**Background**

A maker of outdoor circuit breakers for 36 kV networks needs a vacuum interrupter, the sealed switch inside each pole. Three go into a breaker. Utilities expect it to work for decades without service. The pole housing supplies weather protection and surrounds the unit with solid or gas insulation.

**Goals**

- Rated 36 kV, 50 Hz; withstand 70 kV for one minute and 170 kV impulse with the contacts open, to IEC 62271.
- Carry 800 A with at most 15 W lost.
- Interrupt 18.4 kA, and carry it for 4 s (46 kA peak).
- Last 25,000 operations and 3 mm of total contact wear.
- Rest closed by itself with at least 100 N, new or worn.
- Cost at most €180 to make, at 12,000 a year.

**Constraints**

- At most 125 mm across, 300 mm long when closed, and 5 kg, of which at most 1.5 kg moves.
- The drive gives a 15 ± 1 mm gap, with up to 1.5 mm overshoot. It opens at 1.5 m/s and closes at 1.1 m/s. Its spring adds 2,000 ± 200 N on the closed contacts; its latch can hold 400 N at full gap.
- The lower end alone carries the unit. It screws into a rigid terminal tapped M24 × 2, 32 mm deep, with a flat face 40 mm across. Transport shocks reach 5 g sideways.
- The upper end takes a flexible link between two M24 × 2 nuts, which need 30 mm of unbroken thread, and an M12 drive rod, which needs 20 mm of thread. Tightening them must not turn the moving contact by more than 1° either way.
- Air temperature is -40 to +40 °C.
- The maker has injection moulding, welding, CNC milling and turning, plating, deep drawing, metal spinning, powder pressing, wire erosion, laser cutting, vacuum furnaces and a clean room. Suppliers offer castings, forgings, technical ceramics, glass, springs, extrusions and rubber parts.

The designer's answer:

## What the bottle must survive

Three loads set the sizes. The closed contacts carry up to 2,200 N from the spring. A fault puts 18.4 kA through every section for 4 s. A 5 g side shock on about 4.1 kg is 200 N, acting roughly 100 mm above the lower terminal, so about 20 N·m. The vacuum must also last for decades, so I allow only fused metal joints and no sliding seal.

## Two ceramics and a floating shield

Metal vapour from the arc must not coat the insulator, so a metal shield surrounds the contacts. One long ceramic with the shield fixed to one end saves two joints. The shield then takes the full 170 kV against the other electrode.

I use two equal alumina tubes with a copper ring between them that carries the shield. It floats at about half the voltage. Its smallest gap to an electrode is 10.4 mm, so the mean field there is about 85 / 10.4 = 8 kV/mm. An end-fixed shield would need twice the gap for the same field, which makes the bottle about 133 mm across against the 125 mm allowed.

The ceramics are 112 mm across, 82 mm long and 6 mm thick. A 12 mm wall would fit the diameter limit but add 1.4 kg and break the 5 kg limit. Tubes 100 mm long would make the unit 308 mm long. The shorter ones leave about 165 mm from cap to cap, which is too little in air; whether it is enough in the pole's insulation is to be tested.

## Spreading an 18.4 kA arc

Plain butt discs are cheapest, but at this current the arc contracts and melts one spot. Spiral contacts keep a narrow arc moving, yet it stays hot. I choose contacts whose own current makes a field along the axis, which keeps the arc spread out.

Each contact is a copper cup, 56 mm across, with six slanted slots that turn its wall into a coil. The fingers between them have about (25.1 × sin 25° - 1.5) × 8 × 6 = 437 mm² of section. A copper-chromium disc closes the cup; radial slots in it hinder eddy currents that would weaken the field.

The slotted wall would act as a spring under 2,200 N. A stainless spool inside the cup takes the force instead. Its waist sees 2,200 / 188 = 12 MPa. Steel conducts about 40 times worse than copper, so nearly all the current stays in the coil.

## Copper stems within 1.5 kg

The loss limit allows 15 / 800² = 23 micro-ohms. Both stems are oxygen-free copper, 29.8 mm across in the body. A 36 mm moving stem would lose less, but it adds 0.28 kg and takes the moving mass to about 1.53 kg.

The tightest section is the moving terminal round its M12 hole, about 250 mm². At 18.4 kA it carries 74 A/mm², which heats it by roughly 135 K in 4 s.

## A bellows that closes the switch

A formed 316L bellows lets the stem move. It is 56 mm outside and 42 mm inside, with air within and vacuum around it. On the mean diameter of 49 mm, air pushes the contacts shut with 0.101 × 1,886 = 190 N. I estimate a fold stiffness of 10 N/mm, still to be measured.

The free length is 80 mm and the fitted length 83 mm. New contacts therefore rest closed with about 160 N, and worn ones, with the bellows at 86 mm, with about 130 N. At a 16 mm gap the latch holds about 320 N.

The bellows may work between 0.8 and 1.1 of its free length, or 64 to 88 mm. The gap, brazing tolerance, setting error and overshoot add up to 15 + 1.5 + 1 + 1.5 = 19 mm. There the stem's keyways meet a stop, with the bellows at 64 mm.

A drawn steel cover keeps vapour off the folds. Its foot is also the socket for the lower bellows cuff.

## Guiding and spanner torque

A glass-filled nylon guide, 62.5 mm long, runs dry on the copper, since grease would stiffen at -40 °C. With 0.2 mm play the stem tilts at most 0.2 / 62.5, or 0.2°.

Two keys in the guide run in the stem's keyways with 0.1 mm play. Eight ribs pass the torque into a steel collar and so into the cap, not through the bellows. The thread ends 7 mm above the guide with new contacts and 4 mm above it with worn ones, so the clamp nuts stay clear of the plastic.

## Steel caps on ceramic

From 820 °C a steel rim 106 mm across shrinks about 0.85 mm more than alumina. A matched nickel-iron alloy avoids that but costs several times as much. The cost aim decides for 304L, with the rim bored to 0.7 mm over 7.5 mm so that it yields. I estimate 60 MPa of tension left in the ceramic, to be confirmed by test.

A stainless cone braces the lower cap on its stem against the side load. Curled end shields screen the ceramic joints from the field.

## Processes for 12,000 a year

- Caps, end shields and the bellows cover are drawn, and the ring and cone pressed. They need even sheet, round corners and no undercuts.
- The main shield is spun in copper, because both ends curl inward.
- Stems, cups, spools and collar are turned. The cup's slots are flat, so a saw can cut them.
- Discs are pressed and sintered with stock for turning.
- Ceramics are pressed, fired, ground, glazed and metallised.
- The guide is moulded with two interlocking cores, and its keys' flanks are then broached parallel.

Both ends share one design of ceramic, end shield, cup, spool and disc.

Bought parts are four corrugated AgCu28 brazing rings and a getter strip that binds leftover gas.

## Two furnace runs

1. Braze the fixed end and the moving end as two groups with AgCuPd, which wets bare stainless steel. Jigs clock the discs, cups and stem.
2. Leak-test both, and spot-weld the getter into the lower end shield.
3. Stack fixed end, ceramic, ring, main shield, second ceramic and moving end, with a brazing ring on every ceramic face.
4. Pump out through the rings' waves, then melt them near 820 °C. Nickel on the caps lets AgCu28 wet them.
5. Silver the moving terminal, slide the guide on and roll the collar's lip over it.

## Check against the brief

- **Size:** met; 112 of 125 mm across, 272 of 300 mm long closed.
- **Mass:** met; specified at 4.08 of 5 kg within 10%, with 1.25 of 1.5 kg moving.
- **Gap and overshoot:** met; 19 mm of travel for 17.5 mm at most, and the tolerances of brazing, keyway and guide may together use up the other 1.5 mm.
- **Wear of 3 mm:** not shown yet; the bellows reaches 86 mm, or 87.5 mm with the brazing tolerance, of the 88 mm allowed, and its maker must confirm that range for 25,000 operations.
- **Resting force and latch force:** with the brazing tolerance, about 115 N worn for 100 N, and 335 N at a 16 mm gap for 400 N, by estimate; to be tested. The folds may have at most 12 N/mm.
- **Spring force:** met at rest; 12 MPa in the spool and 9 MPa round the M12 hole, while annealed steel yields near 170 MPa and copper near 30 MPa. The closing blow and the nuts' preload must still be calculated.
- **Terminals:** met; 33 mm of M24 thread for 30 mm and 22 mm of M12 for 20 mm above, and a 29 mm stud for the 32 mm hole below.
- **Twist:** 0.2° of play either way; the guide's give under torque is to be tested.
- **Loss:** estimated at 13 W; to be tested.
- **Withstand voltages, interruption, 4 s current and 46 kA peak, 25,000 operations at the drive's speeds, side shock, cold and heat:** to be tested.
- **Decades of vacuum:** not shown; the sealed bottle's leak rate must be measured and its pressure rise worked out.
- **Cost:** not costed; quotes must settle the €180 before release. Steel caps, pressed sheet and shared parts serve it.

Four weak spots remain. The bellows cover's floor is part of the vacuum wall and feels every closing blow; the cup's back supports it, but its fatigue life is still open and needs a sum. The handling stop leaves the bellows no reserve in compression, so the tolerances of keyway and guide must be set to stop it by 64 mm. The bottle cannot hold its voltages bare in air. It cannot be repaired, only replaced.

design.py (build123d, millimetres) builds the pieces and their assembly, and ends with product, the parts list, where each made piece names the folder of its shop programs. Its other words: bodies: what moves as one, the first standing still; joins: how the copies of a body hold; joints: a tree, each at 0 in the pose drawn; stops: copies that meet at the end of a range; springs: their two ends; order: each copy with the way it comes from, and how far; show: about six seconds of the product at work; stands: false if it is held, hung or bolted down; mounted: what a wall, door or bench holds; part_of: the larger machine; yearly: how many are made in a year; spec: the ratings, loads, sizes and flows of such a product; tools: tool points with their payload; fills: oil, gas, sand, potting or vacuum in a vessel, not drawn.

FILE: design.py
from math import radians, tan

from build123d import *


# Envelope
CERAMIC_D, CERAMIC_L, CERAMIC_CHAMFER = 112, 82, 0.4
CERAMIC_BORE = 100
FOIL_T = 0.1
FOIL_D, FOIL_BORE = CERAMIC_D - 2 * CERAMIC_CHAMFER, CERAMIC_BORE + 2 * CERAMIC_CHAMFER
CAP_D, FIXED_CAP_H, MOVING_CAP_H = 107, 13, 16
CAP_T = 1.5
SEAL_T, SEAL_L, SEAL_TAPER = 0.7, 7.5, 1.5  # the caps' thin rim, which yields as it cools on the ceramic
BEND_R = 2  # inside radius of drawn corners
RING_T = 0.8
RING_BORE, RING_H = 89, 8  # neck that seats the main shield
BRAZE_PLAY, PIERCED_PLAY = 0.08, 0.2  # off a brazed spigot in a bored hole and in a pierced one
CONE_T, CONE_D, CONE_FOOT_D, CONE_SLOPE, CONE_NECK_L = 1.5, 86.5, 76, 35, 6
CONE_VENTS, CONE_VENT_CIRCLE = 4, 56
EDGE = 0.5

# Shields
SHIELD_T = 1
MAIN_T, MAIN_STEP, MAIN_R, CURL_R, CURL_ARC = 1.2, 3, 3.5, 3, 240
MAIN_BELOW, MAIN_ABOVE = 59, 47  # its ends, from the centre ring
MAIN_SEAT_D = RING_BORE - PIERCED_PLAY
END_D, END_H, END_LIP_R, END_BORE = 88, 24, 4, 76
END_FLANGE_D = CAP_D - 2 * (CAP_T + BEND_R)
HOOD_D, HOOD_H, HOOD_CONE_L = 62, 52, 4
GETTER_W, GETTER_T, GETTER_ARC, GETTER_Z = 6, 0.3, 27, 16

# Contacts
CONTACT_D, CUP_BORE, CUP_H, CUP_FLOOR, CUP_R = 56, 40, 21, 8, 3
SLOTS, SLOT_W, SLOT_SLOPE, SLOT_ROOT = 6, 1.5, 25, 12
SLOT_Z = (CUP_FLOOR + CUP_H) / 2
DISC_T, DISC_R, DISC_BORE, DISC_LAND_D, DISC_DROP = 5, 2, 8, 40, 0.5
DISC_SLOT_W, DISC_SLOT_ROOT, DISC_TURN = 2, 11, 36
SUPPORT_D, SUPPORT_WAIST, SUPPORT_FLANGE, SUPPORT_SPIGOT_L, VENT_D = 28, 16, 2.5, 2, 4
CUP_DEPTH = CUP_H - CUP_FLOOR
SUPPORT_H = CUP_DEPTH - BRAZE_PLAY / 2  # the disc seats on the cup's rim first

# Travel and bellows
GAP, EROSION = 15, 3
STACK_TOLERANCE, SETTING, OVERSHOOT = 1.5, 1, 1.5  # of the brazed bottle, and of the breaker's stroke
TRAVEL = GAP + STACK_TOLERANCE + SETTING + OVERSHOOT
BELLOWS_D, BELLOWS_BORE, BELLOWS_L, BELLOWS_FREE = 56, 42, 83, 80
CUFF_L, SOCKET_D = 2, BELLOWS_D + BRAZE_PLAY

# Stems: terminals ISO 261 M24 x 2, drive rod hole ISO 261 M12; the current link is clamped between two nuts
STUD_D, STUD_PITCH, STUD_CHAMFER = 24, 2, 1.5
FIXED_OUT, MOVING_OUT, MOVING_STUD_L, MOVING_THREAD_L = 31, 47, 36, 33
ROD_D, ROD_PITCH, ROD_SINK_D = 12, 1.75, 13
ROD_THREAD_L, ROD_DRILL_D, ROD_DRILL_L = 22, 10.2, 28
STEM_D = 30
SPIGOT_D, SPIGOT_L = 16, 5
SEAT_D, SEAT_T, RELIEF_D, RELIEF_W = 36, 2, 21, 3
FLANGE_D, FLANGE_T = 44, 3
NECK_D, NECK_L = 22, SHIELD_T + BRAZE_PLAY / 2  # takes the bellows shield's floor between stem and cup
KEYWAY_W, KEYWAY_DEPTH = 4, 2.8

# Collar and guide
COLLAR_D, COLLAR_H, COLLAR_R = 55, 7, 1.5
LIP_BORE, LIP_T = 42, 0.6
COLLAR_BORE, COLLAR_FLANGE_D, COLLAR_FLANGE_T = 35, 60, 1.5
SOCKET_Z = -CAP_T - COLLAR_FLANGE_T
NOTCHES, NOTCH_W, NOTCH_REACH = 8, 2.5, 20.5
GUIDE_D, GUIDE_T, SLEEVE_L, KEY_L, CROSS_W, CROSS_TAPER = 44, 2.5, 60, 40, 14, 3
GUIDE_PLAY, KEY_PLAY, RIB_TIGHT, DRAFT, BORE_DRAFT, ROOT_R = 0.2, 0.1, 0.06, 0.5, 0.75, 0.6
KEY_W, KEY_R = KEYWAY_W - KEY_PLAY, STEM_D / 2 - KEYWAY_DEPTH + GUIDE_PLAY

# Heights, with the contacts closed
Z_FLOOR = FIXED_OUT + CAP_T
Z_LOWER = FIXED_OUT + FIXED_CAP_H + FOIL_T
Z_RING = Z_LOWER + CERAMIC_L + FOIL_T + RING_T
Z_UPPER = Z_RING + FOIL_T
Z_TOP = Z_UPPER + CERAMIC_L + FOIL_T + MOVING_CAP_H
Z_GUIDE = Z_TOP + COLLAR_H - GUIDE_T
Z_BELLOWS = Z_TOP + SOCKET_Z - BELLOWS_L
Z_HOOD = Z_BELLOWS - BEND_R - SHIELD_T
Z_MOVING = Z_HOOD + SHIELD_T - NECK_L
FIXED_L = Z_MOVING - 2 * (CUP_H + DISC_T)
MOVING_L = Z_TOP + MOVING_OUT - Z_MOVING
SHOULDER = MOVING_L - MOVING_STUD_L
KEYWAY_END = Z_GUIDE - KEY_L - TRAVEL - Z_MOVING  # meets the guide's key before the bellows is crushed
CONTACT_FORCE = 2200  # the most that the breaker's spring adds, in newtons

UP = (Align.CENTER, Align.CENTER, Align.MIN)
DOWN = (Align.CENTER, Align.CENTER, Align.MAX)


def rims(part, level):
    """The round edges at one level of a part, counted from its bottom, smallest first."""
    return part.edges().filter_by(GeomType.CIRCLE).group_by(Axis.Z)[level].sort_by(SortBy.RADIUS)


def corners(sketch, *points):
    """The corners of a sketch at these points."""
    return [sketch.vertices().sort_by_distance((x, y, 0))[0] for x, y in points]


def cap(h, hole):
    """A drawn cup whose rim is bored thin."""
    r = CAP_D / 2
    with BuildPart() as cup:
        Cylinder(r, h, align=UP)
        fillet(rims(cup, 0), BEND_R + CAP_T)
        offset(amount=-CAP_T, openings=cup.faces().sort_by(Axis.Z)[-1])
        Hole(hole / 2)
        with BuildSketch(Plane.XZ):
            Polygon((r - CAP_T, h), (r - CAP_T, h - SEAL_L - SEAL_TAPER), (r - SEAL_T, h - SEAL_L), (r - SEAL_T, h), align=None)
        revolve(mode=Mode.SUBTRACT)
    return cup.part


def make_ceramic():
    with BuildPart() as ceramic:
        Cylinder(CERAMIC_D / 2, CERAMIC_L, align=UP)
        Hole(CERAMIC_BORE / 2)
        chamfer(ceramic.edges().filter_by(GeomType.CIRCLE), CERAMIC_CHAMFER)
    return ceramic.part


def make_seal_washer():
    # Its waves hold the joint open while the furnace pumps the bottle out; drawn as it lies once molten
    with BuildPart() as washer:
        Cylinder(FOIL_D / 2, FOIL_T, align=UP)
        Hole(FOIL_BORE / 2)
    return washer.part


def make_fixed_cap():
    return cap(FIXED_CAP_H, SEAT_D)


def make_moving_end_cap():
    return cap(MOVING_CAP_H, COLLAR_D)


def make_bellows_shield():
    """Its foot is the socket of the bellows' lower cuff, and its floor is brazed on the cup's back, which carries it in the closing blow.
    With the contacts open, its rim lies inside the end shield, out of the field."""
    socket, bore, t = SOCKET_D / 2, HOOD_D / 2 - SHIELD_T, SHIELD_T
    mouth = t + BEND_R + CUFF_L + EDGE
    with BuildPart() as shield:
        with BuildSketch(Plane.XZ):
            with BuildLine():
                FilletPolyline((NECK_D / 2, t), (socket, t), (socket, mouth), (bore, mouth + HOOD_CONE_L), (bore, HOOD_H), radius=BEND_R)
                offset(amount=t, side=Side.RIGHT)
            make_face()
        revolve()
    return shield.part


def make_centre_ring():
    """A flange between the ceramics, with a neck that carries the main shield."""
    r = RING_BORE / 2
    with BuildPart() as ring:
        with BuildSketch(Plane.XZ) as section:
            Polygon((r, 0), (CERAMIC_D / 2, 0), (CERAMIC_D / 2, RING_T), (r + RING_T, RING_T), (r + RING_T, RING_H), (r, RING_H), align=None)
            fillet(corners(section, (r + RING_T, RING_T)), BEND_R)
            fillet(corners(section, (r, 0)), BEND_R + RING_T)
        revolve()
    return ring.part


def main_shield_line(stock=0):
    """The middle of the main shield's wall, from curl to curl; its step lies on the centre ring at z = 0, and stock widens the seat below it."""
    r, curl = (MAIN_SEAT_D - MAIN_T) / 2, CURL_R - MAIN_T / 2
    low, high = CURL_R - MAIN_BELOW, MAIN_ABOVE - CURL_R
    step = MAIN_R * tan(radians(22.5)) - MAIN_R + MAIN_T / 2
    with BuildLine() as line:
        CenterArc((r - curl + stock / 2, low), curl + stock / 2, 180, 180)
        FilletPolyline((r + stock, low), (r + stock, step + stock), (r + MAIN_STEP, step + MAIN_STEP), (r + MAIN_STEP, high), radius=MAIN_R)
        CenterArc((r + MAIN_STEP - curl, high), curl, 0, CURL_ARC)
    return line.wire()


def make_main_shield():
    """Both ends are curled inward, so that no sheet edge points into the field."""
    line = main_shield_line()
    with BuildPart() as shield:
        with BuildSketch(Plane.XZ):
            trace(line.edges(), MAIN_T)
            with Locations(line.vertices().sort_by_distance((0, -MAIN_BELOW, 0))[0]):
                Circle(MAIN_T / 2)
        revolve()
    return shield.part


def make_end_shield():
    """A flanged ring whose lip curls inward, away from the ceramic."""
    r, t, lip = END_D / 2, SHIELD_T, (END_D / 2 - END_LIP_R, END_H - END_LIP_R)
    with BuildPart() as shield:
        with BuildSketch(Plane.XZ) as section:
            with Locations(lip):
                Circle(END_LIP_R)
                Circle(END_LIP_R - t, mode=Mode.SUBTRACT)
            Rectangle(r, lip[1], align=Align.MIN, mode=Mode.SUBTRACT)
            Polygon((r - t, 0), (END_FLANGE_D / 2, 0), (END_FLANGE_D / 2, t), (r, t), (r, lip[1]), (r - t, lip[1]), align=None)
            fillet(corners(section, (r, t)), BEND_R)
            fillet(corners(section, (r - t, 0)), BEND_R + t)
        revolve()
        Hole(END_BORE / 2)
    return shield.part


def cone_shell():
    neck, foot, rim, t = STEM_D / 2, CONE_FOOT_D / 2, CONE_D / 2, CONE_T
    rise = (foot - neck) * tan(radians(CONE_SLOPE))
    under = (neck, rise), (foot, 0)
    over = (foot + t * tan(radians(CONE_SLOPE / 2)), t), (neck + t, rise + t * tan(radians(45 - CONE_SLOPE / 2)))
    with BuildPart() as cone:
        with BuildSketch(Plane.XZ) as section:
            Polygon(*under, (rim, 0), (rim, t), *over, (neck + t, rise + CONE_NECK_L), (neck, rise + CONE_NECK_L), align=None)
            fillet(corners(section, *over), BEND_R)
            fillet(corners(section, *under), BEND_R + t)
        revolve()
    return cone.part


def cone_vents():
    """The vents stand square to the cone's slope."""
    z = (CONE_FOOT_D - CONE_VENT_CIRCLE) / 2 * tan(radians(CONE_SLOPE)) + CONE_T / 2
    return [Rot(Z=360 * k / CONE_VENTS) * Pos(CONE_VENT_CIRCLE / 2, 0, z) * Rot(Y=CONE_SLOPE) for k in range(CONE_VENTS)]


def make_stiffening_cone():
    """Braces the fixed cap on its stem against side loads and centres the end shield; the room under it is evacuated through the vents."""
    with BuildPart() as cone:
        add(cone_shell())
        with Locations(*cone_vents()):
            Hole(VENT_D / 2)
    return cone.part


def make_fixed_stem():
    """Its seat passes the cap and bears on the breaker's terminal; its flange is brazed inside the cap."""
    seat = FIXED_OUT - SEAT_T
    with BuildPart() as stem:
        Cylinder(STUD_D / 2, seat - RELIEF_W, align=UP)
        chamfer(rims(stem, 0), STUD_CHAMFER)
        Cylinder(RELIEF_D / 2, seat, align=UP)
        with Locations((0, 0, seat)):
            Cylinder((SEAT_D - PIERCED_PLAY) / 2, SEAT_T + CAP_T, align=UP)
            Cylinder((STEM_D - PIERCED_PLAY) / 2, FIXED_L - seat, align=UP)
        with Locations((0, 0, Z_FLOOR)):
            Cylinder(FLANGE_D / 2, FLANGE_T, align=UP)
        with Locations((0, 0, FIXED_L)):
            Cylinder((SPIGOT_D - BRAZE_PLAY) / 2, SPIGOT_L, align=UP)
        chamfer([rims(stem, -1)[0], rims(stem, 3)[-1]], EDGE)
    return stem.part


def key_planes(radius):
    return [Plane.YZ.rotated((0, 0, turn)).offset(radius) for turn in (0, 180)]


def make_moving_stem():
    with BuildPart() as stem:
        with Locations((0, 0, NECK_L)):
            Cylinder(STUD_D / 2, MOVING_L - NECK_L, align=UP)
            Cylinder((STEM_D - GUIDE_PLAY) / 2, SHOULDER - NECK_L, align=UP)
        chamfer(rims(stem, 1)[-1], EDGE)
        Cylinder((NECK_D - PIERCED_PLAY) / 2, NECK_L, align=UP)
        Cylinder((SPIGOT_D - BRAZE_PLAY) / 2, SPIGOT_L, align=DOWN)
        chamfer(rims(stem, -1), STUD_CHAMFER)
        chamfer(rims(stem, 0), EDGE)
        with Locations((0, 0, MOVING_L)):
            CounterSinkHole(ROD_D / 2, ROD_SINK_D / 2, ROD_THREAD_L, 90)
            Hole(ROD_DRILL_D / 2, ROD_DRILL_L)
        # The keyways open at the shoulder and lie outside the thread, over which the guide goes on after brazing.
        with BuildSketch(*key_planes(STEM_D / 2 - KEYWAY_DEPTH)), Locations((0, SHOULDER)):
            SlotOverall(2 * (SHOULDER - KEYWAY_END), KEYWAY_W, rotation=90)
        extrude(amount=STEM_D / 2, mode=Mode.SUBTRACT)
    return stem.part


def make_contact_cup():
    """Slanted slots turn the wall into a coil that gives the arc an axial field."""
    with BuildPart() as cup:
        Cylinder(CONTACT_D / 2, CUP_H, align=UP)
        fillet(rims(cup, 0), CUP_R)
        with Locations((0, 0, CUP_H)):
            CounterBoreHole(SPIGOT_D / 2, CUP_BORE / 2, CUP_DEPTH)
        with Locations((0, 0, SLOT_Z)), PolarLocations(SLOT_ROOT, SLOTS):
            Box(CONTACT_D, 2 * CONTACT_D, SLOT_W, rotation=(SLOT_SLOPE, 0, 0), align=(Align.MIN, Align.CENTER, Align.CENTER), mode=Mode.SUBTRACT)
    return cup.part


def make_contact_support():
    """A vented spool that carries the contact force past the slotted wall."""
    with BuildPart() as support:
        Cylinder(SUPPORT_WAIST / 2, SUPPORT_H, align=UP)
        with Locations((0, 0, 0), (0, 0, SUPPORT_H - SUPPORT_FLANGE)):
            Cylinder(SUPPORT_D / 2, SUPPORT_FLANGE, align=UP)
        Cylinder((SPIGOT_D - BRAZE_PLAY) / 2, SUPPORT_SPIGOT_L, align=DOWN)
        Cylinder((DISC_BORE - BRAZE_PLAY) / 2, SUPPORT_H + SUPPORT_SPIGOT_L, align=UP)
        Hole(VENT_D / 2)
    return support.part


def make_contact_disc():
    r, edge = DISC_BORE / 2, (CONTACT_D / 2, DISC_T - DISC_DROP)
    with BuildPart() as disc:
        with BuildSketch(Plane.XZ) as section:
            Polygon((r, 0), (CONTACT_D / 2, 0), edge, (DISC_LAND_D / 2, DISC_T), (r + EDGE, DISC_T), (r, DISC_T - EDGE), align=None)
            fillet(corners(section, edge), DISC_R)
        revolve()
        with BuildSketch(), PolarLocations(CONTACT_D / 2, SLOTS):
            SlotOverall(CONTACT_D - 2 * DISC_SLOT_ROOT, DISC_SLOT_W)
        extrude(amount=DISC_T, mode=Mode.SUBTRACT)
    return disc.part


def make_bellows():
    # The room that its folds take; each end is a cuff at the outside diameter, lap-brazed in a socket
    with BuildPart() as bellows:
        Cylinder(BELLOWS_D / 2, BELLOWS_L, align=UP)
        Hole(BELLOWS_BORE / 2)
    return bellows.part


def at_notches(radius):
    return PolarLocations(radius, NOTCHES, start_angle=180 / NOTCHES)


def make_collar(rolled=True):
    """Passes the cap from inside; its flange is the socket of the bellows' upper cuff, and its lip is rolled over the guide."""
    lip = GUIDE_D / 2 + LIP_T
    lip_bore = (LIP_BORE if rolled else GUIDE_D) / 2
    lip_h = LIP_T * (lip**2 - (LIP_BORE / 2)**2) / (lip**2 - lip_bore**2)
    with BuildPart() as collar:
        with Locations((0, 0, -CAP_T)):
            Cylinder((COLLAR_D - PIERCED_PLAY) / 2, CAP_T + COLLAR_H, align=UP)
            Cylinder(COLLAR_FLANGE_D / 2, COLLAR_FLANGE_T + CUFF_L, align=DOWN)
        fillet(rims(collar, -1), COLLAR_R)
        with Locations((0, 0, SOCKET_Z)):
            Cylinder(SOCKET_D / 2, CUFF_L, align=DOWN, mode=Mode.SUBTRACT)
        with Locations((0, 0, COLLAR_H)):
            CounterBoreHole(COLLAR_BORE / 2, GUIDE_D / 2, GUIDE_T)
        chamfer(rims(collar, 3)[0], ROOT_R)
        with BuildSketch(Plane.XY.offset(COLLAR_H)):
            Circle(lip)
            Circle(lip_bore, mode=Mode.SUBTRACT)
        extrude(amount=lip_h)
        if rolled:
            fillet(rims(collar, -1)[-1], EDGE)
        with at_notches(NOTCH_REACH / 2):
            Box(NOTCH_REACH, NOTCH_W, 2 * COLLAR_H, mode=Mode.SUBTRACT)
    return collar.part


def bore_sectors(side):
    """Half of the guide's bore: four lands that bear on the stem at the top (1) or, on a cross between those, at the bottom (-1).
    They widen toward the other end, which gives draft and lets the bellows breathe."""
    r, length = STEM_D / 2, GUIDE_T + SLEEVE_L
    tight, wide = (GUIDE_T, -SLEEVE_L)[::side]
    with BuildPart() as sectors:
        with BuildSketch(Plane.XZ):
            Polygon((0, tight), (r, tight), (r + length * tan(radians(BORE_DRAFT)), wide), (0, wide), align=None)
        revolve()
        with BuildSketch(Plane.XY.offset(GUIDE_T)):
            Rectangle(GUIDE_D, CROSS_W, rotation=45)
            Rectangle(GUIDE_D, CROSS_W, rotation=-45)
        extrude(amount=-length, taper=CROSS_TAPER, mode=Mode.SUBTRACT if side > 0 else Mode.INTERSECT)
    return sectors.part


def make_guide():
    """A keyed sleeve under a flange, whose underside is z = 0. Its ribs take the torque into the collar and keep the bellows from bowing."""
    hub, rim, slope = COLLAR_BORE / 2, (GUIDE_D - GUIDE_PLAY) / 2, tan(radians(DRAFT))
    rib_from, rib_to = hub - 2 * EDGE - slope * SLEEVE_L, NOTCH_REACH - EDGE
    with BuildPart() as guide:
        with BuildSketch(Plane.XZ) as body:
            Polygon((0, -SLEEVE_L), (hub - slope * SLEEVE_L, -SLEEVE_L), (hub, 0), (rim, 0), (rim - slope * GUIDE_T, GUIDE_T), (0, GUIDE_T), align=None)
            fillet(corners(body, (hub, 0)), ROOT_R)
        revolve()
        with BuildSketch(), at_notches((rib_from + rib_to) / 2):
            RectangleRounded(rib_to - rib_from, NOTCH_W + RIB_TIGHT, ROOT_R)
        extrude(amount=-SLEEVE_L, taper=DRAFT)
        for side in 1, -1:
            add(bore_sectors(side), mode=Mode.SUBTRACT)
        with BuildSketch(*key_planes(KEY_R)), Locations((0, GUIDE_T)):
            SlotOverall(2 * (GUIDE_T + KEY_L), KEY_W, rotation=90)
            Rectangle(KEYWAY_W, SLEEVE_L, align=(Align.CENTER, Align.MIN), mode=Mode.SUBTRACT)
        extrude(amount=KEYWAY_DEPTH + EDGE)
    return guide.part


def make_getter():
    """Lies in the lower end shield, under its lip."""
    with BuildPart() as getter:
        with BuildSketch(Plane.XZ), Locations((END_D / 2 - SHIELD_T - GETTER_T / 2, GETTER_Z)):
            Rectangle(GETTER_T, GETTER_W)
        revolve(revolution_arc=GETTER_ARC)
    return getter.part


if __name__ == "__main__":
    ceramic, washer, end_shield = make_ceramic(), make_seal_washer(), make_end_shield()
    cup, support, disc = make_contact_cup(), make_contact_support(), make_contact_disc()
    flip = Rot(X=180)
    contacts = [Pos(Z=FIXED_L) * Rot(Z=-DISC_TURN), Pos(Z=Z_MOVING) * flip * Rot(Z=-DISC_TURN)]
    assembly = Compound(children=[
        Location() * make_fixed_stem(),  # Fixed stem-1
        Pos(Z=FIXED_OUT) * make_fixed_cap(),  # Fixed cap-1
        Pos(Z=Z_FLOOR) * make_stiffening_cone(),  # Stiffening cone-1
        Pos(Z=Z_FLOOR) * make_getter(),  # Getter-1
        Pos(Z=Z_FLOOR) * end_shield,  # End shield-1
        Pos(Z=Z_TOP - CAP_T) * flip * end_shield,  # End shield-2
        *[Pos(Z=z) * ceramic for z in (Z_LOWER, Z_UPPER)],  # Ceramic
        *[Pos(Z=z + end) * washer for z in (Z_LOWER, Z_UPPER) for end in (-FOIL_T, CERAMIC_L)],  # Seal washer
        Pos(Z=Z_RING) * flip * make_centre_ring(),  # Centre ring-1
        Pos(Z=Z_RING) * make_main_shield(),  # Main shield-1
        *[place * cup for place in contacts],  # Contact cup
        *[place * Pos(Z=CUP_FLOOR) * support for place in contacts],  # Contact support
        *[place * Pos(Z=CUP_H) * Rot(Z=DISC_TURN) * disc for place in contacts],  # Contact disc
        Pos(Z=Z_MOVING) * make_moving_stem(),  # Moving stem-1
        Pos(Z=Z_HOOD) * make_bellows_shield(),  # Bellows shield-1
        Pos(Z=Z_BELLOWS) * make_bellows(),  # Bellows-1
        Pos(Z=Z_TOP) * flip * make_moving_end_cap(),  # Moving end cap-1
        Pos(Z=Z_TOP) * make_collar(),  # Collar-1
        Pos(Z=Z_GUIDE) * make_guide(),  # Guide-1
    ])


def made(name, material, finish, **more):
    return {name: {"folder": name.lower().replace(" ", "_"), "material": material, "finish": finish, **more}}


def thread(male, d, pitch, start, end):
    return {"male": male, "d": d, "pitch": pitch, "from": [0, 0, start], "to": [0, 0, end]}


def stack(side, *copies):
    """Steps that put copies on along the axis, from above (1) or below (-1)."""
    return [{"put": [copy], "from": [0, 0, side], "travel": Z_TOP} for copy in copies]


COPPER, STAINLESS = "copper OFHC", "stainless steel 304L"
ENVELOPE = ["Fixed cap-1", "Seal washer-1", "Ceramic-1", "Seal washer-2", "Centre ring-1", "Seal washer-3", "Ceramic-2", "Seal washer-4", "Moving end cap-1"]
BRAZED = [
    *zip(ENVELOPE, ENVELOPE[1:]),
    ("Fixed stem-1", "Fixed cap-1"), ("Stiffening cone-1", "Fixed cap-1"), ("Stiffening cone-1", "Fixed stem-1"),
    ("End shield-1", "Fixed cap-1"), ("Main shield-1", "Centre ring-1"),
    ("End shield-2", "Moving end cap-1"), ("Collar-1", "Moving end cap-1"), ("Bellows-1", "Collar-1"),
    ("Bellows shield-1", "Moving stem-1"), ("Bellows shield-1", "Contact cup-2"),
    ("Contact cup-1", "Fixed stem-1"), ("Contact cup-2", "Moving stem-1"),
    *[(f"Contact {a}-{n}", f"Contact {b}-{n}") for n in (1, 2) for a, b in (("support", "cup"), ("disc", "cup"), ("disc", "support"))],
]

product = {
    "name": "Vacuum interrupter 36 kV 800 A",
    "yearly": 12000,
    "pieces": {
        **made("Ceramic", "ceramic Al2O3", "white ceramic"),
        **made("Centre ring", COPPER, "copper"),
        **made("Fixed cap", STAINLESS, "polished nickel"),
        **made("Moving end cap", STAINLESS, "polished nickel"),
        **made("Fixed stem", COPPER, "copper", threads=[thread(True, STUD_D, STUD_PITCH, 0, FIXED_OUT - SEAT_T - RELIEF_W)]),
        # Only the moving stem's terminal end is silvered
        **made("Moving stem", COPPER, "silver", threads=[thread(True, STUD_D, STUD_PITCH, MOVING_L, MOVING_L - MOVING_THREAD_L),
                                                         thread(False, ROD_D, ROD_PITCH, MOVING_L, MOVING_L - ROD_THREAD_L)]),
        **made("Contact cup", COPPER, "copper"),
        **made("Contact support", STAINLESS, "stainless steel"),
        **made("Contact disc", "copper-chromium contact", "copper"),
        **made("Main shield", COPPER, "copper"),
        **made("Stiffening cone", STAINLESS, "stainless steel"),
        **made("End shield", STAINLESS, "stainless steel"),
        **made("Bellows shield", STAINLESS, "stainless steel"),
        **made("Bellows", "stainless steel 316L", "stainless steel"),
        **made("Collar", STAINLESS, "polished stainless steel", set=True),
        **made("Guide", "PA6-GF30", "white plastic"),
        "Seal washer": {"bought": f"brazing preform ISO 17672 Ag 272 V1 (AgCu28), foil ring {FOIL_D:g} x {FOIL_BORE:g} x {FOIL_T}, corrugated 0.6 high, vacuum clean",
                        "material": "silver-copper AgCu28", "finish": "silver", "grams": 1.7},
        "Getter": {"bought": "getter strip 20 x 6 x 0.3, zirconium alloy on stainless steel", "material": STAINLESS, "finish": "stainless steel", "grams": 0.3},  # the carrier's material
    },
    "bodies": {"bottle": [], "electrode": ["Moving stem-1", "Bellows shield-1", "Contact cup-2", "Contact support-2", "Contact disc-2"]},
    "joins": [*[[a, b, "braze"] for a, b in BRAZED], ["Getter-1", "End shield-1", "weld"], ["Collar-1", "Guide-1", "stake"]],  # the getter is spot-welded
    # With new contacts; as they erode, the closed position sinks by up to EROSION
    "joints": [{"name": "stroke", "type": "slide", "on": "bottle", "moves": "electrode", "at": [0, 0, Z_GUIDE], "axis": [0, 0, 1], "range": [0, TRAVEL]}],
    "stops": [{"joint": "stroke", "at": 0, "between": ["Contact disc-2", "Contact disc-1"]},
              {"joint": "stroke", "at": TRAVEL, "between": ["Moving stem-1", "Guide-1"]}],  # for handling; in service the breaker stops it at GAP
    # The air inside the bellows closes the contacts with 190 N, less 30 N with which the stretched folds pull.
    # Its lower cuff is brazed vacuum-tight in the bellows shield, which is on the other body
    "springs": [{"copy": "Bellows-1", "from": ["bottle", [0, 0, Z_TOP + SOCKET_Z]], "to": ["electrode", [0, 0, Z_BELLOWS]]}],
    "fills": [{"in": "Ceramic-1", "of": "vacuum", "litres": 1.1}],
    # Both ends are brazed first, with AgCuPd, which wets bare stainless steel: this makes both seams of the bellows, which are then leak-tested.
    # Their jigs clock each disc to its cup by the slots, and the moving stem to the collar by a steel plug with the guide's keys and ribs.
    # The getter is welded in. A second furnace run, in a centring jig, pumps the stack out through the seal washers' waves and melts them;
    # their AgCu28 meets only nickel and copper. Silver plating and the guide follow.
    # Of the filler, only the four seal washers are pieces
    "order": [
        {"group": "fixed end", "steps": [{"put": ["Fixed cap-1"]}, *stack(1, "Fixed stem-1", "Stiffening cone-1", "End shield-1"),
                                         *stack(1, "Contact cup-1", "Contact support-1", "Contact disc-1"),
                                         {"put": ["Getter-1"], "path": [[-2 * END_LIP_R, 0, 0], [0, 0, Z_TOP]]}]},
        {"group": "moving end", "steps": [{"put": ["Moving end cap-1"]}, *stack(-1, "Collar-1", "End shield-2", "Bellows-1", "Bellows shield-1"),
                                          *stack(1, "Moving stem-1"), *stack(-1, "Contact cup-2", "Contact support-2", "Contact disc-2")]},
        {"put": ["@fixed end"]},
        *stack(1, *ENVELOPE[1:5], "Main shield-1", *ENVELOPE[5:-1], "@moving end", "Guide-1"),
    ],
    "show": [{"move": {"stroke": to}, "seconds": 1.5} for to in (GAP, 0, GAP, 0)],
    "stands": False,
    "mounted": ["Fixed stem-1"],
    "part_of": "vacuum circuit breaker",
    "spec": {
        "mates": [["Fixed stem-1", "M24x2"], ["Moving stem-1", "M24x2"], ["Moving stem-1", "M12"]],
        "swap": {"pull": [0, 0, 1], "grip": "Ceramic-1", "live": False, "tools": True},
        "volts": 36000, "amps": 800, "hz": 50, "ka": 18.4, "bil_kv": 170, "watts_lost": 13, "cooling": "conduction along the stems", "grams": 4080,
        "outer_insulation": "the breaker's pole embeds the bottle in silicone, epoxy or insulating gas; the voltages don't hold for it bare in air",
        "moving_grams": 1250,
        "size": [CERAMIC_D, CERAMIC_D, Z_TOP + MOVING_OUT],
        "loads": [{"on": "Moving stem-1", "newtons": CONTACT_FORCE, "way": [0, 0, -1], "at": [0, 0, Z_TOP + MOVING_OUT]},
                  {"on": "Contact disc-1", "newtons": CONTACT_FORCE, "way": [0, 0, -1]}],
    },
}
